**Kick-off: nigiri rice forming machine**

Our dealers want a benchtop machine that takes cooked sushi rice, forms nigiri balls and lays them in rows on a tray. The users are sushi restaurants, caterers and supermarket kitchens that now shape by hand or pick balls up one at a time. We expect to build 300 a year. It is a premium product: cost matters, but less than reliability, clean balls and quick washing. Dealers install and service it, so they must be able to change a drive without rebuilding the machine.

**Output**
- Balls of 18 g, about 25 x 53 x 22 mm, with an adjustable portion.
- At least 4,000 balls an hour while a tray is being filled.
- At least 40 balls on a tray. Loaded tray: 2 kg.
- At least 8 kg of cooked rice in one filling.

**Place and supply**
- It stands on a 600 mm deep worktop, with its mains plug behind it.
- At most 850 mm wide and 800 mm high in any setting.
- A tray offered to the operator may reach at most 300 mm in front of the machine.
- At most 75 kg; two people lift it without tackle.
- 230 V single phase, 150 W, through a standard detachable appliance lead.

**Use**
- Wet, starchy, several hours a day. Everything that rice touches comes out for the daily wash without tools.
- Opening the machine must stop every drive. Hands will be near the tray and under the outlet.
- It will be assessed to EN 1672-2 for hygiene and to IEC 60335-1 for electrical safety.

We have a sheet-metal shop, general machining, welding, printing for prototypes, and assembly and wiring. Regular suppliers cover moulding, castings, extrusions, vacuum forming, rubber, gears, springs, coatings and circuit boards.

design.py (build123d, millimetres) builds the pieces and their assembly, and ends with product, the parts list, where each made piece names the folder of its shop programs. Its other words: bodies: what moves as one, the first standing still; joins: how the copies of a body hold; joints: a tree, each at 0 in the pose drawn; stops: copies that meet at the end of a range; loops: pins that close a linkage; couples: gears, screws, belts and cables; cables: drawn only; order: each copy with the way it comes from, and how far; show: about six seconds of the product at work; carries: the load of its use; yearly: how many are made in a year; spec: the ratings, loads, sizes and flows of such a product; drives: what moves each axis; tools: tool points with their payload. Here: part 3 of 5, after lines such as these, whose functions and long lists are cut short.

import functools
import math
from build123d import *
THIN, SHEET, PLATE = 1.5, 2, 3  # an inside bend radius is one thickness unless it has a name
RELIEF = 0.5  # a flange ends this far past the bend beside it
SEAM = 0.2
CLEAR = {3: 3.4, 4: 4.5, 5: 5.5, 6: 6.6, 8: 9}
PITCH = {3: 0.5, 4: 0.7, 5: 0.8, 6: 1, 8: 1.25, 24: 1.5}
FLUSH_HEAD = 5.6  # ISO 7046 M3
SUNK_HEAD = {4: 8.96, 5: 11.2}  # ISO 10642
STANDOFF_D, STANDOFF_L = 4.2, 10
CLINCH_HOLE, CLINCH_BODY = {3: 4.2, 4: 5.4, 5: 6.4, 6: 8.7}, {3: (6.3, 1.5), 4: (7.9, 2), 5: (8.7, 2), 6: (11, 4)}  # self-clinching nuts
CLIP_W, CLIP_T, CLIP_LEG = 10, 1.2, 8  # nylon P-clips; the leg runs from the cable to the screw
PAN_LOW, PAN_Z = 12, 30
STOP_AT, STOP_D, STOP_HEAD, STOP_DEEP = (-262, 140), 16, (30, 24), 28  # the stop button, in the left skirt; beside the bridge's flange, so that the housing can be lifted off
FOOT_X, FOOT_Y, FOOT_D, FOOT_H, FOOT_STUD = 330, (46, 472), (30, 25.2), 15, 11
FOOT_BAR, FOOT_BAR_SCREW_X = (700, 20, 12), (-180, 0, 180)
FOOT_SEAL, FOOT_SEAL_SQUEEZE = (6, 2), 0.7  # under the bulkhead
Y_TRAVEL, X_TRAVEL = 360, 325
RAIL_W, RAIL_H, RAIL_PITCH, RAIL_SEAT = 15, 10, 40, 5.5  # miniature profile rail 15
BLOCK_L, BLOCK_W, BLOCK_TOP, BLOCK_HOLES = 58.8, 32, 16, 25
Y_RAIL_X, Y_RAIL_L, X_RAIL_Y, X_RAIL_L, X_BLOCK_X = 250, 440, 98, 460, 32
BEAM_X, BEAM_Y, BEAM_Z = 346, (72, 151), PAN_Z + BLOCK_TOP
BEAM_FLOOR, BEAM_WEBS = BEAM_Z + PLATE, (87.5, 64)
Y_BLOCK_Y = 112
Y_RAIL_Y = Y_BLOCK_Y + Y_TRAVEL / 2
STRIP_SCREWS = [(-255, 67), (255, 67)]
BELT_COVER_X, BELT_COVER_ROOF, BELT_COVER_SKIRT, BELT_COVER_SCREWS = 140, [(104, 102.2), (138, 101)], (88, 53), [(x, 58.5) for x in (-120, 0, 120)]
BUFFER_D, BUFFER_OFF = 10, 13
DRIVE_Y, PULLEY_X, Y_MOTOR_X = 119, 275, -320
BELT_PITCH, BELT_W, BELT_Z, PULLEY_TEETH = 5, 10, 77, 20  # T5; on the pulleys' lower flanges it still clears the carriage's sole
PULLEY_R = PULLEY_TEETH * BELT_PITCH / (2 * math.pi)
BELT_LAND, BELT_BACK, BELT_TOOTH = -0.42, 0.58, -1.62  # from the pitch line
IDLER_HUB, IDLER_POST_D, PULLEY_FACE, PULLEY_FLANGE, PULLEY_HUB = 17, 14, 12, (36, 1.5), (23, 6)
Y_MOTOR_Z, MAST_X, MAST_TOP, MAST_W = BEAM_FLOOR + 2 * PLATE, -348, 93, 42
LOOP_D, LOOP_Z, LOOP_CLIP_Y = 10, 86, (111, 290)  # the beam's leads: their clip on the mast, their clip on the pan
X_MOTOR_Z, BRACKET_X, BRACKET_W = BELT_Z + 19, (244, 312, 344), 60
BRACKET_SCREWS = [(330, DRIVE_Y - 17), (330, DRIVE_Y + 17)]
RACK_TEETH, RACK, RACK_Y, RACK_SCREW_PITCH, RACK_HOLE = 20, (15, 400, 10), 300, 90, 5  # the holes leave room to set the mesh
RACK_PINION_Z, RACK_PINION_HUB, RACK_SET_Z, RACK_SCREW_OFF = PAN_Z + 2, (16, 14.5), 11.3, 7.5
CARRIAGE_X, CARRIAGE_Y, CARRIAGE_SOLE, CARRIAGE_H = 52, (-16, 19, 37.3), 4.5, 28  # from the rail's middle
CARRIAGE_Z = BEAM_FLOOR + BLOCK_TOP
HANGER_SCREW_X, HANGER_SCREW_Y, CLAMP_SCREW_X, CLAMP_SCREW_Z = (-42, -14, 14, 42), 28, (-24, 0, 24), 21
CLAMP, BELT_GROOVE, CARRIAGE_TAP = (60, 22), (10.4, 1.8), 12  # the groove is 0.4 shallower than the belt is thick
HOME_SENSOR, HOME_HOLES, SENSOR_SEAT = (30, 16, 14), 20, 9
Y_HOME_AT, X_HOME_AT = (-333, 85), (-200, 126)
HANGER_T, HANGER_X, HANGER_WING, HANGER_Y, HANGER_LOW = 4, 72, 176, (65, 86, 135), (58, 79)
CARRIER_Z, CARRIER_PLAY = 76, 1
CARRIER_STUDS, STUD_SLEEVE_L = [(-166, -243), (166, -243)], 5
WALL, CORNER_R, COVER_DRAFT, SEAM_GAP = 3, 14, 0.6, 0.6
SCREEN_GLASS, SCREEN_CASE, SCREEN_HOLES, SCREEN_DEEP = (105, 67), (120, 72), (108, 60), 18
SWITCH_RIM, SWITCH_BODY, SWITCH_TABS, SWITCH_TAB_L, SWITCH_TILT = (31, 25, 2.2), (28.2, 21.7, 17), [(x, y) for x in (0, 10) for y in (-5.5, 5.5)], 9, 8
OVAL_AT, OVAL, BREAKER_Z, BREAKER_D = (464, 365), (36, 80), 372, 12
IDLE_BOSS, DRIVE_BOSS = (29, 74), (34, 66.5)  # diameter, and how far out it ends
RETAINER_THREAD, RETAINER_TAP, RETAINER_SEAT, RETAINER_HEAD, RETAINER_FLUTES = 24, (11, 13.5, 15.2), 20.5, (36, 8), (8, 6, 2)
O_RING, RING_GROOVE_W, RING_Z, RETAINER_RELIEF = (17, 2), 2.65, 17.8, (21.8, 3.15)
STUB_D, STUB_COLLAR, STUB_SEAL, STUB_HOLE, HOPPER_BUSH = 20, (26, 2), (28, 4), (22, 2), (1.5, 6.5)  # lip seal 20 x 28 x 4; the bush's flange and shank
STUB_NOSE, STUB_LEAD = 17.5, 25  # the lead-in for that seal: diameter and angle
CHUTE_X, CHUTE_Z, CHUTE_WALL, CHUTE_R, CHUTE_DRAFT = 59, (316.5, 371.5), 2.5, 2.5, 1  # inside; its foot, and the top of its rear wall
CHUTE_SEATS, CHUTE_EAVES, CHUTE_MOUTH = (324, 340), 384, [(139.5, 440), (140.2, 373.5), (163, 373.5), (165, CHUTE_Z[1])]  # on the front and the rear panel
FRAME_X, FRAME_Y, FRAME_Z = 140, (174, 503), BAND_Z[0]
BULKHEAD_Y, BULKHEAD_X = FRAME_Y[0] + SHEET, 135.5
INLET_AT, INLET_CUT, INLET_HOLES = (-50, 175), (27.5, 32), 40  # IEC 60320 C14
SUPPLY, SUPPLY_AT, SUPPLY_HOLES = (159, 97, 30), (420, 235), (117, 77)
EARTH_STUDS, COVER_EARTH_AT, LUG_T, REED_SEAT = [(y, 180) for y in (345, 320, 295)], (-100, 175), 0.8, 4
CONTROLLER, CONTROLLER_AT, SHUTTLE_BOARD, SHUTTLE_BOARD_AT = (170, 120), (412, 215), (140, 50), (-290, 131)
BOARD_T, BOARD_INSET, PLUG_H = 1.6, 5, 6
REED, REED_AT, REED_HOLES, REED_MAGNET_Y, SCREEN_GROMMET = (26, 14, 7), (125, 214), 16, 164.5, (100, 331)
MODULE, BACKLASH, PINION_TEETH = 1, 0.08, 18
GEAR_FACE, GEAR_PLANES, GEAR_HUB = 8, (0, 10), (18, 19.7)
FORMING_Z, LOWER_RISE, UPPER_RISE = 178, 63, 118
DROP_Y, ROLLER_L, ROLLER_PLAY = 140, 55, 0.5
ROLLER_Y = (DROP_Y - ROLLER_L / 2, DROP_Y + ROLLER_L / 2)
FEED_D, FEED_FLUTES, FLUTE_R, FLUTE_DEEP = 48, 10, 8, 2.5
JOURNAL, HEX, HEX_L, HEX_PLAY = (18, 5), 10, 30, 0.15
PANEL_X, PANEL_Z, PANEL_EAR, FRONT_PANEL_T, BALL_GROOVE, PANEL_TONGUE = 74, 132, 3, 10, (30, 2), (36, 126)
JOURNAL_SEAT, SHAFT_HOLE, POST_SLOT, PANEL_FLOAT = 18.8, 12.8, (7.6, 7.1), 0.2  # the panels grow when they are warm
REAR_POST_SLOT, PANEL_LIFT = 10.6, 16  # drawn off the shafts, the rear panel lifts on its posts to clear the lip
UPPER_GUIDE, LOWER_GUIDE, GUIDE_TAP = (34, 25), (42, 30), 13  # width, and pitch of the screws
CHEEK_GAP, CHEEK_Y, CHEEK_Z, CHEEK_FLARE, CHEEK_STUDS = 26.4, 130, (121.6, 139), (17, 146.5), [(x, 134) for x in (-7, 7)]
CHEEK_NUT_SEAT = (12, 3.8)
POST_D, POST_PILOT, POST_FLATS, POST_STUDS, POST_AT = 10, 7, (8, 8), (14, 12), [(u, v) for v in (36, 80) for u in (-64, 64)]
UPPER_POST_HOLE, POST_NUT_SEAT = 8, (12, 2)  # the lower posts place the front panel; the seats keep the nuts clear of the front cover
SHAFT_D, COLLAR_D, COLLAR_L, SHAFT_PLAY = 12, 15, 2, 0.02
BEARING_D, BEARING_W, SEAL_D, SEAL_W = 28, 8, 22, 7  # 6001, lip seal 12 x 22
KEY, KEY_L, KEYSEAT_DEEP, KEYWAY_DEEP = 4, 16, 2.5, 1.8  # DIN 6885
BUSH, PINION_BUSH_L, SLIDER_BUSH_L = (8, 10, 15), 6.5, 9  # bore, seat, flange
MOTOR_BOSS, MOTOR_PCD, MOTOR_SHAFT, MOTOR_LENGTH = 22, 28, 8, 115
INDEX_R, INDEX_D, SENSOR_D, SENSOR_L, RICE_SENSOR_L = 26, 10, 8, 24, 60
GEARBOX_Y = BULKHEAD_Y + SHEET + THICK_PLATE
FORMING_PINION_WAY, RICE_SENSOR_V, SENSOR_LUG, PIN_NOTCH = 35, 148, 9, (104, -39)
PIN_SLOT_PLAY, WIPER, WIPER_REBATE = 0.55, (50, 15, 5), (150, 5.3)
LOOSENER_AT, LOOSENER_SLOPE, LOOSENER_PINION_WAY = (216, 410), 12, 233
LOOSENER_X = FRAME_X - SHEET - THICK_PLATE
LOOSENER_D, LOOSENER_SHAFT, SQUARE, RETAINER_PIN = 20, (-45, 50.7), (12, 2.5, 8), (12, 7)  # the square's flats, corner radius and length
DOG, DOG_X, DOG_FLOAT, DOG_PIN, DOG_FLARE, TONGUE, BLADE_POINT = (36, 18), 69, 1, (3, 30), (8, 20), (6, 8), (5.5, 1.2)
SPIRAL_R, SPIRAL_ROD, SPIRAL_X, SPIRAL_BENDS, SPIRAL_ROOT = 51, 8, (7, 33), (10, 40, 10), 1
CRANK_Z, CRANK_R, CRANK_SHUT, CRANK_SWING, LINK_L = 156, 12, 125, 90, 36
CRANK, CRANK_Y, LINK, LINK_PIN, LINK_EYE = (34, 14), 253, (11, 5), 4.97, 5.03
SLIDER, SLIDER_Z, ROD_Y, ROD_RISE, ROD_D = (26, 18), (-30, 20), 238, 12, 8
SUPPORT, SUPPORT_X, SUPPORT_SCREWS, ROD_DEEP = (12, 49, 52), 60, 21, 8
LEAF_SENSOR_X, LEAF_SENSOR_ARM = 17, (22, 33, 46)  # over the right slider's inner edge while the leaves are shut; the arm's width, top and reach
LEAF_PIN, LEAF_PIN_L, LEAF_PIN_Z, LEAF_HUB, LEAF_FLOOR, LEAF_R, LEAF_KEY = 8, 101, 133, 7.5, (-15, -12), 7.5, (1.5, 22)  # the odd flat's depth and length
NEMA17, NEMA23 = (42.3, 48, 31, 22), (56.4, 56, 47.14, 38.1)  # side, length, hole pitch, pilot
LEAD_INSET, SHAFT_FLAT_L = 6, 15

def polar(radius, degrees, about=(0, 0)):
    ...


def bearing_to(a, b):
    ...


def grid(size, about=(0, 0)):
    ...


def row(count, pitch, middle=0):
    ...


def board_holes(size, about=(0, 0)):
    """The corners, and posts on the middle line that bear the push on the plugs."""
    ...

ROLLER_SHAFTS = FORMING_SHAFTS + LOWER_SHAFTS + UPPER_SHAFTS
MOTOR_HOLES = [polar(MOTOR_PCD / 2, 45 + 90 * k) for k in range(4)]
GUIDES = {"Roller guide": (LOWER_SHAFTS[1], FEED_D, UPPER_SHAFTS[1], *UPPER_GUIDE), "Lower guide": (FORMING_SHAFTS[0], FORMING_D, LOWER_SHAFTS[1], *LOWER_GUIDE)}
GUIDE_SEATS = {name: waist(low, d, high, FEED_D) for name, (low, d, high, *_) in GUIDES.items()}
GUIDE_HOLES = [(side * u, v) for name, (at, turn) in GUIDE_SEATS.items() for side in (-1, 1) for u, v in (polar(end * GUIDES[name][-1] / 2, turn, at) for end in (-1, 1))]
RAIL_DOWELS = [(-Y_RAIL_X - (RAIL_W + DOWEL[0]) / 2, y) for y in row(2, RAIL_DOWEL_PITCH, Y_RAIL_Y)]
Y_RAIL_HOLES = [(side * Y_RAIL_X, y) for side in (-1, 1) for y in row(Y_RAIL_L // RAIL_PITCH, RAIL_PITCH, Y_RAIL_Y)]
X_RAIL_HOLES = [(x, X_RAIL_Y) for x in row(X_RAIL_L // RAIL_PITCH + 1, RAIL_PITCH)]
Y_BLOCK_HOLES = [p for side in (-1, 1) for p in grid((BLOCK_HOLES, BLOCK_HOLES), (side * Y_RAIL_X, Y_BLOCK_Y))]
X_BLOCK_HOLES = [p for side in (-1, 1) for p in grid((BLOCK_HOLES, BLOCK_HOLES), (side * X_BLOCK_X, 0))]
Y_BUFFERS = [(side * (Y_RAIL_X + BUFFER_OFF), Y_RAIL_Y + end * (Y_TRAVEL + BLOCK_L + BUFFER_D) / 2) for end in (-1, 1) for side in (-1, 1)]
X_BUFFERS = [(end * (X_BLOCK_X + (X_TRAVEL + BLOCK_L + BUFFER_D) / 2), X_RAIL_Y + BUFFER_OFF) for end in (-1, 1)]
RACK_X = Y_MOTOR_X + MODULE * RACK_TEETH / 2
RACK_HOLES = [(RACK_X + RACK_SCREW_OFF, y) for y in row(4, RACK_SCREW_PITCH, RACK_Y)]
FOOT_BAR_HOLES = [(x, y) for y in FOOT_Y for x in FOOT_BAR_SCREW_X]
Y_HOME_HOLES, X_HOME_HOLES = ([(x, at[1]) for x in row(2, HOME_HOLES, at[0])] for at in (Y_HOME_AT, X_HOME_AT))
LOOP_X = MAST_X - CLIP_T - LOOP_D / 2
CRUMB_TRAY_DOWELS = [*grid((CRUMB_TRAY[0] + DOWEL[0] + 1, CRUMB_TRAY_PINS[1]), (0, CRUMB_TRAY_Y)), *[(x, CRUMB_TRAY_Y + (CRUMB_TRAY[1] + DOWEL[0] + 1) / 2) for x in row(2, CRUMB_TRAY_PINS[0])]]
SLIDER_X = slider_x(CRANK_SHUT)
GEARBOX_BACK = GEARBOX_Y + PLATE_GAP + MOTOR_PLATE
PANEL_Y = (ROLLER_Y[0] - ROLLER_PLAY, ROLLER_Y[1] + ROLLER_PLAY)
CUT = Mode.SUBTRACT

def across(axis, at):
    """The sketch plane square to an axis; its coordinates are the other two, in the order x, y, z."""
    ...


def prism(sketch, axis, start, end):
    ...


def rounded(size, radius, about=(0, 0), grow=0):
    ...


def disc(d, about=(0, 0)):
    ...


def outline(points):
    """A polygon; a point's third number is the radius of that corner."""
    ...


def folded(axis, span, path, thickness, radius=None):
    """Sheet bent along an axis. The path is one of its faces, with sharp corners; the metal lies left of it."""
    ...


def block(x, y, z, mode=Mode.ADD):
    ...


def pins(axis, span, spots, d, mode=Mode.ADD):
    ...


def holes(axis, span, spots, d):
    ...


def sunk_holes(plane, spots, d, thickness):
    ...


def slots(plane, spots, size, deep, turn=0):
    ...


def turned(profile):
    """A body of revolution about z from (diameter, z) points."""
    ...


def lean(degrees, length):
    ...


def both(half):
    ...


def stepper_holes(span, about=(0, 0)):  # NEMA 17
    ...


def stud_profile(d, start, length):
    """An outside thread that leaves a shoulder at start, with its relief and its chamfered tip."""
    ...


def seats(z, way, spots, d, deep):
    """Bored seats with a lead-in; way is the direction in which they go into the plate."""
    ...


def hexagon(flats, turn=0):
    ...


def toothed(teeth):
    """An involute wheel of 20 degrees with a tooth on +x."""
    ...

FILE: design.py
def guide_outline(name):
    low, d, high, wide, _ = GUIDES[name]
    at = GUIDE_SEATS[name][0]
    with BuildSketch() as gap:
        Rectangle(wide, FEED_D)
        for y, size in ((-math.dist(low, at), d), (math.dist(high, at), FEED_D)):
            add(disc(size + 2 * ROLLER_PLAY, (0, y)), mode=CUT)
    return gap.sketch


def side_guide(name):
    with BuildPart() as guide:
        add(prism(guide_outline(name), "Z", 0, POST_L - SEAM))
        holes("Z", (0, GUIDE_TAP), [(x, 0) for x in row(2, GUIDES[name][-1])], 4)
    return guide.part


def make_roller_guide():
    """It closes the channel's side between the two feed stages, and its upper edge strips the upper roller."""
    return side_guide("Roller guide")


def make_lower_guide():
    """It strips the lower feed roller and shrouds 72 degrees of the forming roller, so that one ridge always shuts the channel's side."""
    return side_guide("Lower guide")


def panel_outline(rear):
    """The ears place the chute; the rear panel has a notch for each leaf's pin."""
    x, low, seat, chute = PANEL_X, PANEL_Z - FORMING_Z, CHUTE_SEATS[rear] - FORMING_Z, CHUTE_X + CHUTE_WALL + 2
    tongue, pin, high = PANEL_TONGUE[0] / 2, PIN_NOTCH[0] / 2, PIN_NOTCH[1]
    foot = [(tongue, PANEL_TONGUE[1] - FORMING_Z, 1), (tongue, high, 6), (pin, high, 5.5), (pin, low, 1)] * rear
    half = [*foot, (x, low, 6), (x, seat + PANEL_EAR, 3), (chute + 4, seat + PANEL_EAR, 2), (chute, seat, 6)]
    return half + [(-u, *rest) for u, *rest in half[::-1]]


def ball_groove():
    """It guides the end of each ball as it falls."""
    low = PANEL_Z - FORMING_Z - BALL_GROOVE[0]
    return rounded((BALL_GROOVE[0], -low), 10, (0, low / 2))


def roller_panel(thickness, rear):
    """The food side is z = 0."""
    with BuildPart() as panel:
        add(prism(outline(panel_outline(rear)), "Z", -thickness, 0))
        add(prism(ball_groove(), "Z", -BALL_GROOVE[1], 0), mode=CUT)
    return panel.part


REAR_PANEL_T = BULKHEAD_Y - ROLLER_Y[1] - ROLLER_PLAY
REAR_POST_SLOTS, CHEEK_HOLES = [(u, v - PANEL_LIFT / 2) for u, v in POST_AT], [(x, z - FORMING_Z) for x, z in CHEEK_STUDS]


def make_rear_roller_panel():
    """It slides over the fixed posts; its guides keep it off the front panel."""
    through = (-REAR_PANEL_T, 0)
    with BuildPart() as panel:
        add(roller_panel(REAR_PANEL_T, True))
        holes("Z", through, ROLLER_SHAFTS, SHAFT_HOLE)
        slots(Plane.XY, REAR_POST_SLOTS, (REAR_POST_SLOT + PANEL_LIFT, REAR_POST_SLOT), -REAR_PANEL_T, 90)
        holes("Z", through, [(0, RICE_SENSOR_V)], SENSOR_D + 0.5)
        holes("Z", through, CHEEK_HOLES, CLEAR[4])
        holes("Z", (-REAR_PANEL_T, CHEEK_NUT_SEAT[1] - REAR_PANEL_T), CHEEK_HOLES, CHEEK_NUT_SEAT[0])
        sunk_holes(Plane((0, 0, -REAR_PANEL_T), (-1, 0, 0), (0, 0, -1)), GUIDE_HOLES, 4, REAR_PANEL_T)
    return panel.part


def make_front_roller_panel():
    """The rice presses on it between its two rows of posts."""
    with BuildPart() as panel:
        add(roller_panel(FRONT_PANEL_T, False))
        seats(0, -1, ROLLER_SHAFTS, JOURNAL_SEAT, JOURNAL[1])
        slots(Plane.XY, POST_AT[:2], POST_SLOT, -FRONT_PANEL_T)
        holes("Z", (-FRONT_PANEL_T, 0), POST_AT[2:], UPPER_POST_HOLE)
        holes("Z", (-FRONT_PANEL_T, POST_NUT_SEAT[1] - FRONT_PANEL_T), POST_AT, POST_NUT_SEAT[0])
    return panel.part


POST_L = ROLLER_L + 2 * ROLLER_PLAY
POST_STOP = POST_L + FRONT_PANEL_T - POST_NUT_SEAT[1] + PANEL_FLOAT

def post_profile():
    """z = 0 lies in the rear panel's face."""
    foot = -REAR_PANEL_T
    return [*stud_profile(6, foot, -POST_STUDS[0])[::-1], (POST_D, foot), (POST_D, POST_L), (POST_PILOT, POST_L), (POST_PILOT, POST_STOP), *stud_profile(5, POST_STOP, POST_STUDS[1])]


def make_panel_post():
    """It is screwed in for good, with sealant. The knurled nut bottoms on its pilot, and holds the front panel without squeezing it."""
    flats, long = POST_FLATS
    with BuildPart() as post:
        add(turned(post_profile()))
        for side in (-1, 1):
            block(both(POST_D), (side * flats / 2, side * POST_D), (POST_L - long, POST_L), CUT)
    return post.part


def square_outline(play=0):
    flats, radius, _ = SQUARE
    return rounded((flats, flats), radius, grow=play)


def loosener_profile():
    start, end = LOOSENER_SHAFT
    return [(0, start), (LOOSENER_D - 1, start), (LOOSENER_D, start + 0.5), (LOOSENER_D, end), (0, end)]


SPIRAL_SEATS = [(0, z) for z in both(SPIRAL_X[1])]


def make_loosener_shaft():
    (start, end), (pin, deep) = LOOSENER_SHAFT, RETAINER_PIN
    with BuildPart() as shaft:
        add(turned(loosener_profile()))
        add(prism(square_outline(), "Z", end, end + SQUARE[2]))
        seats(start, 1, [(0, 0)], pin, deep)
        holes("Y", both(LOOSENER_D), SPIRAL_SEATS, SPIRAL_ROD + 0.1)
    return shaft.part


def spiral_corners(hand):
    """Out along +x, a quarter turn round the shaft toward +z, and in again."""
    near, far = SPIRAL_X
    rim = [(*polar(SPIRAL_R, hand * 45 * k), near + (far - near) * k / 2) for k in range(3)]
    return [(LOOSENER_D / 2, 0, near), *rim, (0, hand * SPIRAL_ROOT, far)]


def spiral(hand):
    """The outer leg stands in a cross hole, the inner one on the shaft; both are welded all round."""
    corners = spiral_corners(hand)
    with BuildPart() as rod:
        with BuildLine():
            FilletPolyline(*corners, radius=SPIRAL_BENDS)
        with BuildSketch(Plane(corners[0], z_dir=(1, 0, 0))):
            Circle(SPIRAL_ROD / 2)
        sweep()
    return rod.part


def make_right_hand_spiral():
    return spiral(1)


def make_left_hand_spiral():
    return spiral(-1)


STUB_X = LOOSENER_SHAFT[1] + 0.3
BLADE_Z = (DOG_X - 0.5 - STUB_X, DOG_X + TONGUE[1] - 0.5 - STUB_X)


def stub_profile():
    """The journal ends in a cone that opens the seal's lip; the blade is no wider than the cone's nose."""
    (collar, thick), d, (root, end) = STUB_COLLAR, STUB_D, BLADE_Z
    return [(0, 0), (collar, 0), (collar, thick), (d, thick), (d, root - lean(90 - STUB_LEAD, (d - STUB_NOSE) / 2)), (STUB_NOSE, root), (STUB_NOSE, end - 0.5), (STUB_NOSE - 1, end), (0, end)]


def blade_outline():
    (straight, point), half, far = BLADE_POINT, TONGUE[0] / 2, STUB_NOSE / 2 - SEAM
    side = [(point / 2, -far), (half, -straight), (half, straight), (point / 2, far)]
    return outline(side + [(-x, -y) for x, y in side])


def make_drive_stub():
    """It runs in the hopper's seal and bush; its pointed blade turns itself into the dog's flared slot as the hopper is lowered."""
    with BuildPart() as stub:
        add(turned(stub_profile()))
        add(prism(square_outline(0.1), "Z", 0, SQUARE[2]), mode=CUT)
        with BuildSketch(Plane.XY.offset(BLADE_Z[0])):
            Circle(STUB_D)
            add(blade_outline(), mode=CUT)
        extrude(amount=TONGUE[1], mode=CUT)
    return stub.part


def hopper_bush_profile():
    (flange, long), d = HOPPER_BUSH, STUB_SEAL[0] + 0.1
    return [(d - 1, -long), (d, 0.5 - long), (d, 0), (DRIVE_BOSS[0], 0), (DRIVE_BOSS[0] - 2, flange)]


def make_hopper_bush():
    """Its shank is knurled; in the machine the drive dog stands 1 behind its flange."""
    flange, long = HOPPER_BUSH
    return turned([(STUB_D + 0.2, -long), *hopper_bush_profile(), (STUB_D + 0.2, flange)])


def retainer_profile():
    """From the tip of its pin to its head; z = 0 lies on the boss."""
    (pin, deep), (head, high), d, pitch = RETAINER_PIN, RETAINER_HEAD, RETAINER_THREAD, PITCH[RETAINER_THREAD]
    nose, plug, end = IDLE_BOSS[1] + LOOSENER_SHAFT[0] - 0.3, RETAINER_SEAT - 0.2, RETAINER_TAP[0] - pitch
    return [(pin - 1.2, nose + deep), (pin - 0.2, nose + deep - 0.5), (pin - 0.2, nose), (plug - 1, nose), (plug, nose - 0.5), (plug, end), (d - 2, end), (d, end - 1), (d, 0), (head, 0), (head, -high)]


def grip_flutes():
    count, radius, deep = RETAINER_FLUTES
    return [polar(RETAINER_HEAD[0] / 2 - deep + radius, 360 * k / count) for k in range(count)]


def make_shaft_retainer():
    """It screws into the hopper by hand, up to its head. Its thread is left-handed, so that the shaft, which turns on its pin, tightens it.
    The O-ring is squeezed by an eighth."""
    profile, (core, relief) = retainer_profile(), RETAINER_RELIEF
    with BuildPart() as retainer:
        add(turned([(0, profile[0][1]), *profile, (0, profile[-1][1])]))
        add(make_ring(O_RING[0], RETAINER_THREAD, *row(2, RING_GROOVE_W, RING_Z)), mode=CUT)
        add(make_ring(core, RETAINER_HEAD[0], 0, relief), mode=CUT)
        holes("Z", (profile[-1][1], 0), grip_flutes(), 2 * RETAINER_FLUTES[1])
    return retainer.part


# Shutter. Its pieces are drawn as seen from the front.

def make_ball_guide():
    """Two fixed cheeks keep the ball upright and strip it off the leaves, which part under them."""
    x, back, (low, knee) = CHEEK_GAP / 2, PANEL_Y[1] + BALL_GROOVE[1] - THIN, CHEEK_Z
    with BuildPart() as guide:
        add(folded("Z", (low, knee - 1), [(-x, CHEEK_Y), (-x, back), (x, back), (x, CHEEK_Y)], THIN))
        for side in (-1, 1):
            add(folded("Y", (CHEEK_Y, back - THIN - RELIEF), [(side * CHEEK_FLARE[0], CHEEK_FLARE[1]), (side * x, knee), (side * x, low)][::side], THIN))
        holes("Y", (back, back + THIN), CHEEK_STUDS, 4)
    return guide.part


def leaf_outline():
    tip, (low, floor) = SEAM - SLIDER_X, LEAF_FLOOR
    return [(tip, low), (LEAF_HUB, low, 3), (LEAF_HUB, LEAF_HUB, 4), (-LEAF_HUB, LEAF_HUB, 4), (-LEAF_HUB, floor, LEAF_R), (tip, floor)]


def keyed_hexagon(play):
    """Its flat on +x lies deeper than the others, so that a leaf goes on one way only."""
    corners, deep = hexagon(LEAF_PIN + play, 30), LEAF_KEY[0]
    odd = (corners[0][0] - deep, corners[0][1] + lean(30, deep))
    return [odd, *corners[1:5], (odd[0], -odd[1])]


def make_shutter_leaf():
    with BuildPart() as leaf:
        add(prism(outline(leaf_outline()), "Z", *both(ROLLER_L / 2)))
        add(prism(outline(keyed_hexagon(0.1)), "Z", *both(ROLLER_L / 2)), mode=CUT)
    return leaf.part


def make_leaf_pin():
    deep, long = LEAF_KEY
    with BuildPart() as pin:
        add(prism(outline(hexagon(LEAF_PIN)), "Z", 0, LEAF_PIN_L))
        block(both(LEAF_PIN), (-LEAF_PIN, deep - LEAF_PIN / 2), (LEAF_PIN_L - long, LEAF_PIN_L), CUT)
    return pin.part


def make_pin_wiper():
    """It rides on a leaf's pin and covers the bulkhead's slot over the whole stroke."""
    with BuildPart() as wiper:
        add(prism(rounded(WIPER[:2], 3), "Z", 0, WIPER[2]))
        add(prism(outline(hexagon(LEAF_PIN + SEAM, 30)), "Z", 0, WIPER[2]), mode=CUT)
    return wiper.part


def make_shutter_slider():
    (x, z), pin = (both(size / 2) for size in SLIDER), LEAF_PIN_Z - CRANK_Z
    with BuildPart() as slider:
        block(x, SLIDER_Z, z)
        holes("X", x, [(y, 0) for y in both(ROD_RISE)], BUSH[1])
        holes("Z", z, [(0, 0)], 4)
        add(prism(outline([(a, b + pin) for a, b in hexagon(LEAF_PIN + 0.05, 30)]), "Z", *z), mode=CUT)
        holes("X", (0, x[1]), [(pin, 0)], 4)
    return slider.part


def make_rod_support():
    """z = 0 lies on the gearbox, x = 0 faces the sliders."""
    wide, deep, high = SUPPORT
    rods = GEARBOX_BACK - ROD_Y
    with BuildPart() as support:
        block((0, wide), both(high / 2), (-deep, 0))
        holes("X", (0, ROD_DEEP), [(y, rods) for y in both(ROD_RISE)], ROD_D + SHAFT_PLAY)
        holes("Z", (-deep, 0), [(wide / 2, y) for y in both(SUPPORT_SCREWS)], CLEAR[4])
    return support.part


def make_shutter_plate():
    """Its arm holds the leaf sensor."""
    sheet, (wide, top, reach) = (-PLATE, 0), LEAF_SENSOR_ARM
    with BuildPart() as plate:
        add(prism(rounded((2 * (SUPPORT_X + SUPPORT[0]), SUPPORT[2]), 2), "Z", *sheet))
        add(folded("X", row(2, wide, LEAF_SENSOR_X), [(0, -PLATE), (top, -PLATE), (top, reach)], PLATE))
        holes("Y", (top - PLATE, top), [(LEAF_SENSOR_X, GEARBOX_BACK + SUPPORT[1] - ROD_Y)], SENSOR_D)
        stepper_holes(sheet)
        holes("Z", sheet, grid((2 * SUPPORT_X + SUPPORT[0], 2 * SUPPORT_SCREWS)), CLEAR[4])
        holes("Z", sheet, [(x, 0) for x in both(SLIDER_X)], 11)  # reach the links' screws
    return plate.part


def make_shutter_crank():
    d, long = CRANK
    with BuildPart() as crank:
        add(turned([(5 + SHAFT_PLAY, 0), (d, 0), (d, -long), (5 + SHAFT_PLAY, -long)]))
        holes("Z", (-long, 0), [(0, y) for y in both(CRANK_R)], 4)
        holes("X", (0, d), [(0, -long / 2)], 4)
    return crank.part


def make_shutter_link():
    with BuildPart() as link:
        with BuildSketch():
            with Locations((LINK_L / 2, 0)):
                SlotCenterToCenter(LINK_L, LINK[0])
        extrude(amount=LINK[1])
        holes("Z", (0, LINK[1]), [(0, 0), (LINK_L, 0)], LINK_EYE)
    return link.part


# Shuttle drives

def make_rack():
    """The pitch line lies along y at x = 0, and the teeth point to -x."""
    wide, long, high = RACK
    pitch, flank = math.pi * MODULE, lean(20, MODULE)
    half, count = pitch / 4 + BACKLASH / 2, int(long / pitch / 2) + 1
    gap = outline([(-2 * MODULE, -half - 2 * flank), (1.25 * MODULE, 1.25 * flank - half), (1.25 * MODULE, half - 1.25 * flank), (-2 * MODULE, half + 2 * flank)])
    with BuildPart() as rack:
        with BuildSketch():
            with Locations((wide / 2 - MODULE, 0)):
                Rectangle(wide, long)
            with GridLocations(1, pitch, 1, 2 * count + 1):
                add(gap, mode=CUT)
        extrude(amount=high)
        holes("Z", (0, high), [(RACK_SCREW_OFF, y) for y in row(4, RACK_SCREW_PITCH)], RACK_HOLE)
    return rack.part


def make_rack_pinion():
    hub, long = RACK_PINION_HUB
    with BuildPart() as pinion:
        add(prism(toothed(RACK_TEETH), "Z", 0, GEAR_FACE))
        pins("Z", (GEAR_FACE, long), [(0, 0)], hub)
        holes("Z", (0, long), [(0, 0)], 5 + SHAFT_PLAY)
        holes("X", (0, hub), [(0, RACK_SET_Z)], 3)
    return pinion.part


def make_carriage():
    front, riser, rear = CARRIAGE_Y
    belt = BELT_Z - CARRIAGE_Z
    with BuildPart() as carriage:
        block(both(CARRIAGE_X), (front, rear), (0, CARRIAGE_SOLE))
        block(both(CARRIAGE_X), (riser, rear), (0, CARRIAGE_H))
        block(both(CARRIAGE_X), (rear - BELT_GROOVE[1], rear), (belt - BELT_GROOVE[0] / 2, belt + BELT_GROOVE[0] / 2), CUT)
        holes("Z", (0, CARRIAGE_SOLE), X_BLOCK_HOLES, CLEAR[3])
        holes("Z", (CARRIAGE_H - CARRIAGE_TAP, CARRIAGE_H), [(x, HANGER_SCREW_Y) for x in HANGER_SCREW_X], 5)
        holes("Y", (rear - CARRIAGE_TAP, rear), [(x, CLAMP_SCREW_Z) for x in CLAMP_SCREW_X], 3)
    return carriage.part


def make_belt_clamp():
    with BuildPart() as clamp:
        add(prism(rounded(CLAMP, 2, (0, 5 - CLAMP[1] / 2)), "Z", 0, SHEET))
        holes("Z", (0, SHEET), [(x, 0) for x in CLAMP_SCREW_X], CLEAR[3])
    return clamp.part


IDLER_POST_H = BELT_Z - IDLER_HUB / 2 - BEAM_FLOOR


def make_idler_post():
    return turned([(CLEAR[6], 0), (IDLER_POST_D, 0), (IDLER_POST_D, IDLER_POST_H), (CLEAR[6], IDLER_POST_H)])


# Boards

def board(size):
    with BuildPart() as card:
        add(prism(rounded(size, 3), "Z", 0, BOARD_T))
        holes("Z", (0, BOARD_T), board_holes(size), 3.2)
    return card.part


def make_controller_board():
    return board(CONTROLLER)


def make_shuttle_board():
    return board(SHUTTLE_BOARD)


# Bought parts

def socketed(profile, flats, deep):
    top = max(z for _, z in profile)
    with BuildPart() as screw:
        add(turned(profile))
        add(prism(outline(hexagon(flats)), "Z", top - deep, top), mode=CUT)
    return screw.part


def shank(d, length):
    return [(0, -length), (0.77 * d, -length), (d, 0.12 * d - length)]


@functools.cache
def make_cap_screw(d, length):  # ISO 4762
    head, flats = {3: (5.5, 2.5), 4: (7, 3), 5: (8.5, 4), 6: (10, 5)}[d]
    return socketed([*shank(d, length), (d, 0), (head, 0), (head, 0.9 * d), (0.9 * head, d), (0, d)], flats, 0.55 * d)


@functools.cache
def make_button_screw(d, length):  # ISO 7380
    head, high = 1.9 * d, 0.55 * d
    with BuildPart() as screw:
        with BuildSketch(Plane.XZ):
            with BuildLine():
                Polyline((0.4 * d, high), (0, high), *[(a / 2, z) for a, z in shank(d, length)], (d / 2, 0), (head / 2, 0), (head / 2, 0.15 * high))
                RadiusArc((head / 2, 0.15 * high), (0.4 * d, high), -d)
            make_face()
        revolve(axis=Axis.Z)
        add(prism(outline(hexagon((d + 1) / 2)), "Z", 0.4 * high, high), mode=CUT)
    return screw.part


def make_sunk_screw(d, length):  # ISO 10642
    head = SUNK_HEAD[d]
    return socketed([*shank(d, length), (d, (d - head) / 2), (head, 0), (0, 0)], (d + 1) / 2, 0.44 * d)


def recessed(profile):
    top = max(z for _, z in profile)
    with BuildPart() as screw:
        add(turned(profile))
        for size in ((2.8, 0.7), (0.7, 2.8)):
            block(both(size[0] / 2), both(size[1] / 2), (top - 1.2, top), CUT)
    return screw.part


def make_flush_screw(length):  # ISO 7046 M3
    return recessed([*shank(3, length), (3, (3 - FLUSH_HEAD) / 2), (FLUSH_HEAD, 0), (0, 0)])


def make_tapping_screw():  # 2.9 x 9.5
    return recessed([(0, -9.5), (0.6, -9.5), (2.9, -7.2), (2.9, 0), (5.5, 0), (5.5, 1.4), (3.6, 2.4), (0, 2.4)])


@functools.cache
def make_set_screw(d, length):  # ISO 4026
    return socketed([*shank(d, length), (d, 0), (0, 0)], d / 2, 1.9)


def make_shoulder_screw():  # 5 x 6, M4
    return socketed([*shank(4, 8), (4, -2), (3, -2), (3, 0), (LINK_PIN, 0), (LINK_PIN, 6), (9, 6), (9, 10), (0, 10)], 2.5, 2)


@functools.cache
def make_nut(d, flats, high):
    with BuildPart() as nut:
        add(prism(outline(hexagon(flats)), "Z", 0, high))
        holes("Z", (0, high), [(0, 0)], d)
    return nut.part


def make_lock_nut():  # ISO 10511 M4
    with BuildPart() as nut:
        add(make_nut(4, 7, 3.2))
        add(turned([(4, 3.2), (6.6, 3.2), (6.6, 4.5), (5.6, 5), (4, 5)]))
    return nut.part


def make_clinch_nut(d):
    hole, (body, high) = CLINCH_HOLE[d], CLINCH_BODY[d]
    return turned([(d, -0.9), (hole, -0.9), (hole, 0), (body, 0), (body, high), (d, high)])


def make_dome_nut():  # DIN 1587 M4
    with BuildPart() as nut:
        add(prism(outline(hexagon(7)), "Z", 0, 3.2))
        pins("Z", (3.2, 8), [(0, 0)], 6.6)
        fillet(nut.edges().sort_by(Axis.Z)[-1], 3.1)
        holes("Z", (0, 5.5), [(0, 0)], 4)
    return nut.part


def make_knurled_nut():  # DIN 466 M5
    return turned([(5, 0), (10, 0), (10, 6.5), (20, 6.5), (20, 11.5), (5, 11.5)])


@functools.cache
def make_ring(bore, d, start, end):
    return turned([(bore, start), (d, start), (d, end), (bore, end)])


@functools.cache
def make_pin(d, length):
    return turned([(0, 0), (d, 0), (d, length - 0.4), (d - 0.8, length), (0, length)])


def make_dowel(d, length):  # ISO 2338
    return turned([(0, 0), (0.8 * d, 0), (d, 0.1 * d), (d, length - 0.1 * d), (0.8 * d, length), (0, length)])


def make_key():
    with BuildPart() as key:
        with BuildSketch():
            SlotOverall(KEY_L, KEY)
        extrude(amount=KEY)
    return key.part


def make_outer_ring():
    return turned([(17.3, 0.3), (23.5, 0.3), (23.5, 0), (BEARING_D - 0.6, 0), (BEARING_D, 0.3), (BEARING_D, BEARING_W - 0.3), (BEARING_D - 0.6, BEARING_W), (23.5, BEARING_W), (23.5, BEARING_W - 0.3), (17.3, BEARING_W - 0.3)])


def make_o_ring():
    with BuildPart() as ring:
        Torus(sum(O_RING) / 2, O_RING[1] / 2)
    return ring.part


def make_lip_seal(shaft, d, wide):
    """Its open side is at +z."""
    neck, web = shaft + 0.3 * (d - shaft), 0.28 * wide
    return turned([(neck, 0), (d - 0.7, 0), (d, 0.7), (d, wide), (d - 2.6, wide), (d - 2.6, web), (neck + 1.2, web), (neck + 1.2, wide - 0.4), (neck + 0.2, wide - 0.4), (shaft, wide - web), (neck, web)])


@functools.cache
def make_bush(length):
    bore, seat, flange = BUSH
    return turned([(bore + 0.04, 1), (flange, 1), (flange, 0), (seat + 0.04, 0), (seat + 0.04, 0.8 - length), (seat - 0.6, -length), (bore + 0.04, -length)])


@functools.cache
def make_grommet(hole, bore, panel):
    return turned([(bore, 2), (hole + 5, 2), (hole + 5, 0), (hole, 0), (hole, -panel), (hole + 1.6, -panel), (hole - 1, -panel - 3), (bore, -panel - 3)])


def make_foot():
    return turned([(0, -FOOT_H), (FOOT_D[1] - 2, -FOOT_H), (FOOT_D[1], 1 - FOOT_H), (FOOT_D[0], 0), (8, 0), (8, FOOT_STUD), (0, FOOT_STUD)])


def make_cable_clip(d):
    """The cable runs along y, and the screw stands at +x."""
    middle, screw = (0, d / 2 + CLIP_T), d / 2 + CLIP_LEG
    with BuildPart() as clip:
        pins("Y", both(CLIP_W / 2), [middle], d + 2 * CLIP_T)
        block((1, screw + CLIP_W / 2), both(CLIP_W / 2), (0, 2 * CLIP_T))
        fillet(clip.edges().filter_by(Axis.Z).group_by(Axis.X)[-1], 4)
        holes("Y", both(CLIP_W / 2), [middle], d)
        holes("Z", (0, 2 * CLIP_T), [(screw, 0)], 4.4)
    return clip.part


def make_buffer():
    return turned([(0, -5), (4, -5), (4, 0), (BUFFER_D, 0), (BUFFER_D, 9), (BUFFER_D - 2, 10), (0, 10)])


def rail_section(play):
    w, waist, h = RAIL_W / 2 + play, 6.3 + play, RAIL_H
    half = [(w, -play), (w, 0.45 * h), (waist, 0.58 * h), (waist, 0.68 * h), (w, 0.8 * h), (w, h + play)]
    return outline(half + [(-y, z) for y, z in half[::-1]])


@functools.cache
def make_rail(length, count):
    with BuildPart() as rail:
        add(prism(rail_section(0), "X", *both(length / 2)))
        with Locations(*[(x, 0, RAIL_H) for x in row(count, RAIL_PITCH)]):
            CounterBoreHole(1.75, 3, RAIL_H - RAIL_SEAT)
    return rail.part


def make_rail_block():
    with BuildPart() as runner:
        block(both(21.7), both(BLOCK_W / 2), (4, BLOCK_TOP))
        block(both(BLOCK_L / 2), both(BLOCK_W / 2 - 0.5), (4, BLOCK_TOP - 0.6))
        add(prism(rail_section(0.05), "X", *both(BLOCK_L / 2)), mode=CUT)
        holes("Z", (BLOCK_TOP - 4, BLOCK_TOP), grid((BLOCK_HOLES, BLOCK_HOLES)), 3)
    return runner.part


@functools.cache
def make_stepper(size):
    side, long, pitch, pilot = size
    corners = grid((pitch, pitch))
    with BuildPart() as motor:
        block(both(side / 2), both(side / 2), (-long, 0))
        chamfer(motor.edges().filter_by(Axis.Z), 4)
        with BuildSketch(Plane.XY.offset(-8)):  # the laminations lie between two end caps
            Rectangle(side, side)
            RectangleRounded(side - 0.6, side - 0.6, 9, mode=CUT)
        extrude(amount=18 - long, mode=CUT)
        pins("Z", (0, 2 if size == NEMA17 else 1.6), [(0, 0)], pilot)
        holes("Z", (-7, 2), [(0, 0)], 5.2 if size == NEMA17 else 8.2)
        block(both(3.5), (-side, 2 - side / 2), row(2, 5, LEAD_INSET - long), CUT)  # the leads leave here
        if size == NEMA17:
            holes("Z", (-4.5, 0), corners, 3)
        else:
            holes("Z", (-5, 0), corners, 5.1)
            for x, y in corners:
                block((x - math.copysign(4.8, x), 2 * x), (y - math.copysign(4.8, y), 2 * y), (-long, -5), CUT)
    return motor.part


@functools.cache
def make_motor_shaft(d, length, flat):
    with BuildPart() as shaft:
        add(turned([(0, -7), (d, -7), (d, length - 0.4), (d - 0.8, length), (0, length)]))
        block((d / 2 - flat, d), both(d), (length - SHAFT_FLAT_L, length), CUT)
    return shaft.part


def make_gear_motor():
    end = 4.5 - MOTOR_LENGTH
    with BuildPart() as motor:
        add(turned([(0, -7), (8.2, -7), (8.2, 2.5), (MOTOR_BOSS, 2.5), (MOTOR_BOSS, 0), (36, 0), (36, -39), (34, -39.5), (35.8, -40), (35.8, end + 14), (32, end + 14), (32, end), (0, end)]))
        holes("Z", (-7, 0), MOTOR_HOLES, 3)
        block(both(7.5), both(2.5), (-MOTOR_LENGTH, end))  # six-way socket for motor and encoder
    return motor.part


def flanged_wheel():
    """A T5 wheel about the middle of its belt."""
    tip, face = PULLEY_R + BELT_LAND, PULLEY_FACE / 2
    with BuildPart() as wheel:
        with BuildSketch():
            Circle(tip)
            with PolarLocations(tip, PULLEY_TEETH):
                add(outline([(0.3, -1.7), (0.3, 1.7), (-1.95, 0.9), (-1.95, -0.9)]), mode=CUT)
        extrude(amount=face, both=True)
        for side in (-1, 1):
            pins("Z", (side * face, side * (face + PULLEY_FLANGE[1])), [(0, 0)], PULLEY_FLANGE[0])
    return wheel.part


PULLEY_SET_Z = PULLEY_FACE / 2 + PULLEY_FLANGE[1] + PULLEY_HUB[1] / 2


def make_drive_pulley():
    with BuildPart() as pulley:
        add(flanged_wheel())
        pins("Z", row(2, PULLEY_HUB[1], PULLEY_SET_Z), [(0, 0)], PULLEY_HUB[0])
        holes("Z", both(20), [(0, 0)], 8)
        for axis in "XY":
            holes(axis, (0, PULLEY_HUB[0]), [(0, PULLEY_SET_Z)], 4)
    return pulley.part


def make_idler_pulley():
    with BuildPart() as pulley:
        add(flanged_wheel())
        holes("Z", both(20), [(0, 0)], 12.1)
    return pulley.part


def make_belt():
    run, turn = 2 * PULLEY_X, math.pi * PULLEY_R

    def on_loop(s, out):
        back, s = divmod(s % (2 * (run + turn)), run + turn)
        x, y = (s - PULLEY_X, PULLEY_R + out) if s < run else polar(PULLEY_R + out, 90 - math.degrees((s - run) / PULLEY_R), (PULLEY_X, 0))
        return (-x, -y, 0) if back else (x, y, 0)

    tooth = [(-1.3, BELT_LAND), (-0.9, BELT_TOOTH), (0.9, BELT_TOOTH), (1.3, BELT_LAND)]
    teeth = Wire.make_polygon([on_loop(k * BELT_PITCH + s, out) for k in range(round(2 * (run + turn) / BELT_PITCH)) for s, out in tooth])
    with BuildSketch() as back:
        SlotCenterToCenter(run, 2 * (PULLEY_R + BELT_BACK))
    with BuildPart() as belt:
        extrude(Face(back.sketch.wire(), [teeth]), amount=BELT_W / 2, both=True)
    return belt.part


def make_barrel_sensor(long=SENSOR_L):
    """M8 x 1; it looks along -z from z = 0."""
    return turned([(0, 0), (7, 0), (SENSOR_D, 0.5), (SENSOR_D, long), (5, long), (4, long + 2), (0, long + 2)])


def make_flat_sensor(size, pitch, seat):
    long, wide, high = size
    with BuildPart() as sensor:
        block(both(long / 2), both(wide / 2), (0, high))
        fillet(sensor.edges().filter_by(Axis.Z), 2)
        with Locations(*[(u, 0, high) for u in both(pitch / 2)]):
            CounterBoreHole(CLEAR[3] / 2, 3, high - seat)
    return sensor.part


def make_lid_magnet():
    long, wide, high = REED
    with BuildPart() as magnet:
        add(prism(rounded((long, wide), 2), "Z", 0, high))
        holes("Z", (0, high - 1), [(u, 0) for u in both(REED_HOLES / 2)], 3)
    return magnet.part


def make_foot_seal():
    with BuildPart() as strip:
        block(both(FRAME_X), both(FOOT_SEAL[0] / 2), (0, FOOT_SEAL[1]))
    return strip.part


def make_touch_screen():
    with BuildPart() as screen:
        add(prism(rounded(SCREEN_GLASS, 1), "Z", -1, 0))
        add(prism(rounded(SCREEN_CASE, 4), "Z", -SCREEN_DEEP, -1))
        holes("Z", (-SCREEN_DEEP, 6 - SCREEN_DEEP), grid(SCREEN_HOLES), 3)
    return screen.part


def make_power_supply():
    long, wide, high = SUPPLY
    step = long / 2 - 17
    with BuildPart() as supply:
        block((-long / 2, step), both(wide / 2), (0, high))
        block((step, long / 2), both(wide / 2), (0, 8))
        block((step, long / 2), both(34), (8, 20))
        holes("Z", (18, 20), [(step + 9, y) for y in row(7, 9.5)], 7)
        holes("Z", (0, 4), grid(SUPPLY_HOLES), 3)
        with BuildSketch(Plane.XY.offset(high)):
            with Locations((-9, 0)):
                with GridLocations(10, 42, 12, 2):
                    Rectangle(4, 34)
        extrude(amount=-1, mode=CUT)
    return supply.part


def make_mains_inlet():
    with BuildPart() as inlet:
        add(prism(rounded((31, 36), 2), "Z", 0, 3))
        add(prism(rounded((50, 12), 5), "Z", 0, 3))
        add(prism(rounded(INLET_CUT, 1.5, grow=-0.2), "Z", -24, 0))
        add(prism(outline([(-12.2, -3), (12.2, -3), (12.2, 8), (7, 13), (-7, 13), (-12.2, 8)]), "Z", -14, 3), mode=CUT)
        block(both(11), (-14, -6), (2, 3), CUT)  # fuse drawer
        for x, y in ((-7, 3), (7, 3), (0, 7)):
            block((x - 1, x + 1), (y - 2, y + 2), (-32, -1))
        holes("Z", (0, 3), [(x, 0) for x in both(INLET_HOLES / 2)], CLEAR[3])
    return inlet.part


def make_switch_housing():
    long, wide, deep = SWITCH_BODY
    with BuildPart() as case:
        add(prism(rounded(SWITCH_RIM[:2], 1), "Z", 0, SWITCH_RIM[2]))
        add(prism(rounded((long, wide), 0.3), "Z", -deep, 0))
        for side in (-1, 1):
            add(prism(outline([(side * long / 2, -WALL), (side * (long / 2 + 0.7), -WALL - 0.1), (side * long / 2, -11)]), "Y", *both(4.8)))
        for x, y in SWITCH_TABS:
            block(row(2, 0.8, x), row(2, 6.3, y), (-deep - SWITCH_TAB_L, -deep))
        block(both(long / 2 - 1), both(wide / 2 - 0.7), (-5.6, SWITCH_RIM[2]), CUT)
    return case.part


def make_switch_rocker():
    long, wide, dip = SWITCH_BODY[0] / 2 - 2, SWITCH_BODY[1] / 2 - 0.8, SWITCH_RIM[2] + 0.3
    return prism(outline([(-long, -1), (long, -1), (long, dip + lean(2 * SWITCH_TILT, long)), (0, dip), (-long, dip)]), "Y", *both(wide))


def make_switch_boot():
    """It grips the switch's body and covers the live tabs; the wires leave by a slot toward the rear."""
    long, wide, deep = SWITCH_BODY
    mouth, floor, wall = 5.5 - deep, -deep - SWITCH_TAB_L - 5, 1.2
    with BuildPart() as boot:
        add(prism(rounded((long, wide), 0.3, grow=wall), "Z", floor - wall, mouth))
        add(prism(rounded((long, wide), 0.3, grow=-0.02), "Z", floor, mouth), mode=CUT)
        block((-2.5, 12.5), (-wide, 0), (floor + 1, floor + 11), CUT)
    return boot.part


def make_breaker():
    d = BREAKER_D - 0.2
    with BuildPart() as breaker:
        add(turned([(0, 11), (8, 11), (9, 10), (9, 2), (15, 2), (15, 0), (d, 0), (d, -WALL), (d + 1, -WALL - 0.1), (d, -9), (d, -24), (0, -24)]))
        for x in both(3):
            block((x - 0.4, x + 0.4), both(2.4), (-31, -24))
    return breaker.part


def make_stop_button():
    """z = 0 lies on the skirt's outer face."""
    d, (head, high) = STOP_D, STOP_HEAD
    return turned([(0, -STOP_DEEP), (d - 1, -STOP_DEEP), (d - 1, -8), (d, -8), (d, 0), (d + 6, 0), (d + 6, high / 3), (head, high / 2), (head, high - 4), (head - 6, high), (0, high)])


def make_earth_lug():
    with BuildPart() as lug:
        pins("Z", (0, LUG_T), [(0, 0)], 9)
        block((0, 10), both(2), (0, LUG_T))
        block((8, 16), both(2), (0, 4))
        holes("Z", (0, LUG_T), [(0, 0)], 4.3)
    return lug.part


# Assembly: each step places its copies, says which body carries them and how they come in

PLACES, BODIES, JOINS, JOINTS, COUPLES, ORDER = {}, {"frame": []}, [], [], [], []
UP, DOWN, FRONT, REAR, LEFT, RIGHT = (0, 0, 1), (0, 0, -1), (0, -1, 0), (0, 1, 0), (-1, 0, 0), (1, 0, 0)
DATUM = Location()
ROLLER_BOX = Plane((0, GEARBOX_Y, FORMING_Z), LEFT, REAR).location
LOOSENER_BOX = Plane((LOOSENER_X, *LOOSENER_AT), FRONT, LEFT).location


def stand(origin, way=UP, x_way=None):
    """A place whose z points the given way."""
    return Plane(origin, x_way or (REAR if way[0] else RIGHT), way).location


def on(way, at, spots, x_way=None):
    """Places on a face that looks the given way."""
    plane = across("XYZ"[[abs(v) for v in way].index(1)], at)
    return [stand(plane.from_local_coords(spot), way, x_way) for spot in spots]


def within(base, z, spots=((0, 0),), turn=0, flip=False):
    return [base * Location((*spot, z), (0, 0, turn)) * Location((0, 0, 0), (180 * flip, 0, 0)) for spot in spots]


def radial(base, radius, z):
    """A place on a hub's x axis, pointing outward."""
    return base * stand((radius, 0, z), RIGHT, UP)


def axis_of(place, sign=1):
    return [round(sign * v, 5) for v in Plane(place).z_dir]


def fit(name, places, body="frame"):
    known = PLACES.setdefault(name, [])
    places = places if isinstance(places, list) else [places]
    copies = [f"{name}-{len(known) + k + 1}" for k in range(len(places))]
    known += places
    BODIES.setdefault(body, []).extend(copies)
    return copies


def put(copies, way=UP, travel=60):
    ORDER.append({"put": copies, "from": list(way), "travel": travel})
    return copies


def lead_in(copies, *moves):
    ORDER.append({"put": copies, "path": [list(move) for move in moves]})
    return copies


def insert(name, places, body="frame", sign=1, travel=30, into=None, join="press"):
    """Copies that come in along their own axis."""
    places = places if isinstance(places, list) else [places]
    copies = put(fit(name, places, body), axis_of(places[0], sign), travel)
    JOINS.extend([copy, into, join] for copy in copies if into)
    return copies


def aside(name, since):
    """The steps from this one on are done on the bench; gives what is then put in as one."""
    ORDER[since:] = [{"group": name, "steps": ORDER[since:]}]
    return ["@" + name]


def clinch(d, sheet, way, at, spots, body="frame"):
    """Nuts that are pressed into the face of a sheet that looks this way."""
    insert(f"Clinch nut M{d}", on(way, at, spots), body, travel=6, into=sheet + "-1")


def clip(name, d, place, body="frame"):
    insert(name, place, body)
    insert("Clip screw", within(place, 2 * CLIP_T, [(d / 2 + CLIP_LEG, 0)]), body)


def earth(sheet, places):
    """Studs that are pressed in from the far face, each with one lug."""
    insert("Earth stud", places, sign=-1, into=sheet + "-1")
    insert("Earth lug", [within(place, SHEET)[0] for place in places])
    insert("Earth nut", [within(place, SHEET + LUG_T)[0] for place in places])


def hinge(body, place, parent="frame", sign=1, **more):
    JOINTS.append({"name": body, "type": "hinge", "on": parent, "moves": body, "at": list(place.position), "axis": axis_of(place, sign), **more})


def slide(body, at, way, span, parent="frame", **more):
    JOINTS.append({"name": body, "type": "slide", "on": parent, "moves": body, "at": list(at), "axis": list(way), "range": list(span), **more})


def motor(name, place, turn, case_body, body):
    return fit(name, place, case_body) + fit(name + " shaft", within(place, 0, turn=turn), body)


def meshed(spot, teeth, other_spot, other_teeth, other_angle, near=0):
    """The angle at which a wheel's teeth fall into the gaps of another."""
    way = bearing_to(other_spot, spot)
    angle = way + 180 - (180 - other_teeth * (way - other_angle)) / teeth
    return angle - round((angle - near) * teeth / 360) * 360 / teeth


FOLLOWING_HOLES = [(x, y) for x, y in Y_RAIL_HOLES if x > 0 and y > BEAM_Y[1]]


def screw_rail(spots, floor, blocks, centres, shift, body):
    """The blocks are pushed aside for the screws under them."""
    hidden = [p for p in spots if min(math.dist(p, c) for c in centres) < BLOCK_L * 0.6]
    insert("Rail screw", on(UP, floor + RAIL_SEAT, [p for p in spots if p not in hidden]), body)
    insert("Rail screw", on(UP, floor + RAIL_SEAT, hidden), body)
    ORDER[-1]["aside"] = {copy: list(shift) for copy in blocks}

def assemble_pan():
    ORDER.append({"put": fit("Pan", DATUM)})
    bar_low = PAN_Z - PLATE - FOOT_BAR[2]
    put(fit("Foot bar", on(UP, bar_low + FOOT_BAR[2] / 2, [(0, y) for y in FOOT_Y])), DOWN)
    insert("Long flush screw", on(UP, PAN_Z, FOOT_BAR_HOLES))
    insert("Foot", on(UP, bar_low, [(x, y) for x in both(FOOT_X) for y in FOOT_Y]), sign=-1)
    insert("Dowel", on(UP, PAN_Z - PLATE, RAIL_DOWELS), into="Pan-1")  # the left rail is set against them
    insert("Dowel", on(UP, PAN_Z - PLATE, CRUMB_TRAY_DOWELS), into="Pan-1")
    for x in both(Y_RAIL_X):
        put(fit("Y rail", stand((x, Y_RAIL_Y, PAN_Z), UP, REAR)) + fit("Y rail block", stand((x, Y_BLOCK_Y, PAN_Z), UP, REAR), "tray y"))
    screw_rail([p for p in Y_RAIL_HOLES if p not in FOLLOWING_HOLES], PAN_Z, BODIES["tray y"], [(x, Y_BLOCK_Y) for x in both(Y_RAIL_X)], (0, 150, 0), "frame")
    insert("Buffer", on(UP, PAN_Z, Y_BUFFERS))
    insert("Rack", stand((RACK_X, RACK_Y, PAN_Z)))
    insert("Home sensor", on(UP, PAN_Z, [Y_HOME_AT]))
    insert("Sensor screw", on(UP, PAN_Z + SENSOR_SEAT, Y_HOME_HOLES))
    clip("Loop clip", LOOP_D, stand((LOOP_X, LOOP_CLIP_Y[1], PAN_Z)))


def assemble_shuttle():
    beam, carriage, start = "tray y", "tray x", len(ORDER)
    slide(beam, (0, Y_BLOCK_Y, BEAM_Z), REAR, (0, Y_TRAVEL))
    slide(carriage, (0, X_RAIL_Y, CARRIAGE_Z), RIGHT, both(X_TRAVEL / 2), beam)
    insert("Beam", DATUM, beam)
    clinch(5, "Beam", DOWN, BEAM_Z, BRACKET_SCREWS, beam)
    clinch(5, "Beam", REAR, BEAM_Y[0] + PLATE, STRIP_SCREWS, beam)
    clinch(6, "Beam", DOWN, BEAM_Z, [(-PULLEY_X, DRIVE_Y)], beam)
    put(fit("X rail", stand((0, X_RAIL_Y, BEAM_FLOOR)), beam) + fit("X rail block", on(UP, BEAM_FLOOR, [(x, X_RAIL_Y) for x in both(X_BLOCK_X)]), carriage))
    screw_rail(X_RAIL_HOLES, BEAM_FLOOR, BODIES[carriage], [(x, X_RAIL_Y) for x in both(X_BLOCK_X)], (140, 0, 0), beam)
    insert("Buffer", on(UP, BEAM_FLOOR, X_BUFFERS), beam)
    insert("Home sensor", on(UP, BEAM_FLOOR, [X_HOME_AT]), beam)
    insert("Sensor screw", on(UP, BEAM_FLOOR + SENSOR_SEAT, X_HOME_HOLES), beam)

    insert("Motor spacer", stand((Y_MOTOR_X, DRIVE_Y, BEAM_FLOOR)), beam)
    insert("Cable mast", DATUM, beam)
    since, radius = len(ORDER), MODULE * RACK_TEETH / 2
    turn = math.degrees(math.remainder(RACK_Y - DRIVE_Y, math.pi * MODULE) / radius)
    pinion = Location((Y_MOTOR_X, DRIVE_Y, RACK_PINION_Z), (0, 0, turn))
    put(motor("Y motor", stand((Y_MOTOR_X, DRIVE_Y, Y_MOTOR_Z), DOWN, FRONT), -90 - turn, beam, "y pinion"))
    insert("Rack pinion", pinion, "y pinion", -1)
    insert("Rack pinion set screw", radial(pinion, 7, RACK_SET_Z), "y pinion")
    put(aside("Y drive", since), UP, 80)
    insert("Y motor screw", on(DOWN, BEAM_Z, grid(NEMA17[2:3] * 2, (Y_MOTOR_X, DRIVE_Y))), beam)
    clip("Loop clip", LOOP_D, stand((MAST_X, LOOP_CLIP_Y[0], LOOP_Z), LEFT, DOWN), beam)
    hinge("y pinion", pinion, beam)
    COUPLES.append({"follows": "y pinion", "drive": beam, "ratio": -math.degrees(1 / radius), "between": ["Rack pinion-1", "Rack-1"]})
    put(aside("beam", start), UP, 100)
    insert("Block screw", on(UP, BEAM_FLOOR, Y_BLOCK_HOLES), beam)
    # The beam is run along: the right rail is screwed down where its block leads it, and the rack in mesh, on a shim of 0.1
    insert("Rail screw", on(UP, PAN_Z + RAIL_SEAT, FOLLOWING_HOLES))
    insert("Rack screw", on(UP, PAN_Z + RACK[2], RACK_HOLES))

    insert("Carriage", stand((0, X_RAIL_Y, CARRIAGE_Z)), carriage)
    insert("Carriage screw", on(UP, CARRIAGE_Z + CARRIAGE_SOLE, [(x, X_RAIL_Y + y) for x, y in X_BLOCK_HOLES]), carriage)
    idler, pulley = (stand((x, DRIVE_Y, BELT_Z)) for x in both(PULLEY_X))
    insert("Idler post", stand((-PULLEY_X, DRIVE_Y, BEAM_FLOOR)), beam)
    put(fit("Idler pulley", idler, "x idler") + fit("Idler hub", idler, beam))
    insert("Idler screw", within(idler, IDLER_HUB / 2), beam, travel=50)
    since = len(ORDER)
    insert("Motor bracket", DATUM, beam)
    put(motor("X motor", stand((PULLEY_X, DRIVE_Y, X_MOTOR_Z), DOWN, REAR), 90, beam, "x pulley"))
    insert("X motor screw", on(UP, X_MOTOR_Z + 5, grid(NEMA23[2:3] * 2, (PULLEY_X, DRIVE_Y))), beam, travel=70)
    lead_in(fit("Drive pulley", pulley, "x pulley"), (0, 0, -60))
    for turn, radius in ((0, 9.5), (90, 10)):  # one on the flat, one on the round
        insert("Pulley set screw", radial(within(pulley, 0, turn=turn)[0], radius, PULLEY_SET_Z), "x pulley", travel=12)
    put(aside("X drive", since), UP, 100)
    ORDER.append({"put": fit("Belt", stand((0, DRIVE_Y, BELT_Z)), beam), "in_place": "wound"})  # the endless belt is laid over both pulleys while the bracket is still loose
    insert("Bracket screw", on(UP, BEAM_FLOOR + PLATE, BRACKET_SCREWS), beam)
    hinge("x pulley", pulley, beam)
    hinge("x idler", idler, beam)
    # The carriage is no wheel: it is clamped to the belt's rear run, and moves 100 for each turn of the pulley
    COUPLES.append({"follows": "x pulley", "drive": carriage, "ratio": -math.degrees(1 / PULLEY_R), "between": ["Drive pulley-1", "Carriage-1"], "belt": "Belt-1"})
    COUPLES.append({"follows": "x idler", "drive": "x pulley", "between": ["Idler pulley-1", "Drive pulley-1"], "belt": "Belt-1"})
    back, high = X_RAIL_Y + CARRIAGE_Y[2], CARRIAGE_Z + CLAMP_SCREW_Z
    insert("Belt clamp", stand((0, back, high), REAR, LEFT), carriage)
    insert("Clamp screw", on(REAR, back + SHEET, [(x, high) for x in CLAMP_SCREW_X]), carriage)
    lead_in(fit("Front strip", DATUM, beam), (0, -80, 0))
    insert("Strip screw", on(FRONT, BEAM_Y[0] - SHEET, STRIP_SCREWS), beam)

    since = len(ORDER)
    insert("Carrier", DATUM, carriage)
    insert("Carrier stud", on(DOWN, CARRIER_Z + THIN, CARRIER_STUDS), carriage, -1, into="Carrier-1")
    insert("Carrier arm", DATUM, carriage, -1, into="Carrier-1", join="weld")
    put(fit("Hanger", DATUM, carriage), REAR, 100)
    JOINS.append(["Hanger-1", "Carrier arm-1", "weld"])
    insert("Front rail", DATUM, carriage, -1)
    insert("Stud sleeve", on(DOWN, CARRIER_Z - THIN, CARRIER_STUDS), carriage)
    insert("Dome nut", on(DOWN, CARRIER_Z - THIN - STUD_SLEEVE_L, CARRIER_STUDS), carriage)
    put(aside("carrier", since), UP, 120)
    insert("Hanger screw", on(UP, CARRIAGE_Z + CARRIAGE_H + HANGER_T, [(x, X_RAIL_Y + HANGER_SCREW_Y) for x in HANGER_SCREW_X]), carriage)
    put(fit("Belt cover", DATUM, beam), REAR)
    insert("Board screw", on(REAR, BEAM_Y[1] + THIN, BELT_COVER_SCREWS), beam)


def mount_board(name, sheet, face, x_way, way, size):
    """A board on standoffs that are clinched into a sheet."""
    base = stand(face, way, x_way)
    insert("Standoff", within(base, 0, board_holes(size)), sign=-1, into=sheet)
    insert(name, within(base, STANDOFF_L))
    insert("Board screw", within(base, STANDOFF_L + BOARD_T, board_holes(size)))
    return within(base, STANDOFF_L + BOARD_T)[0]
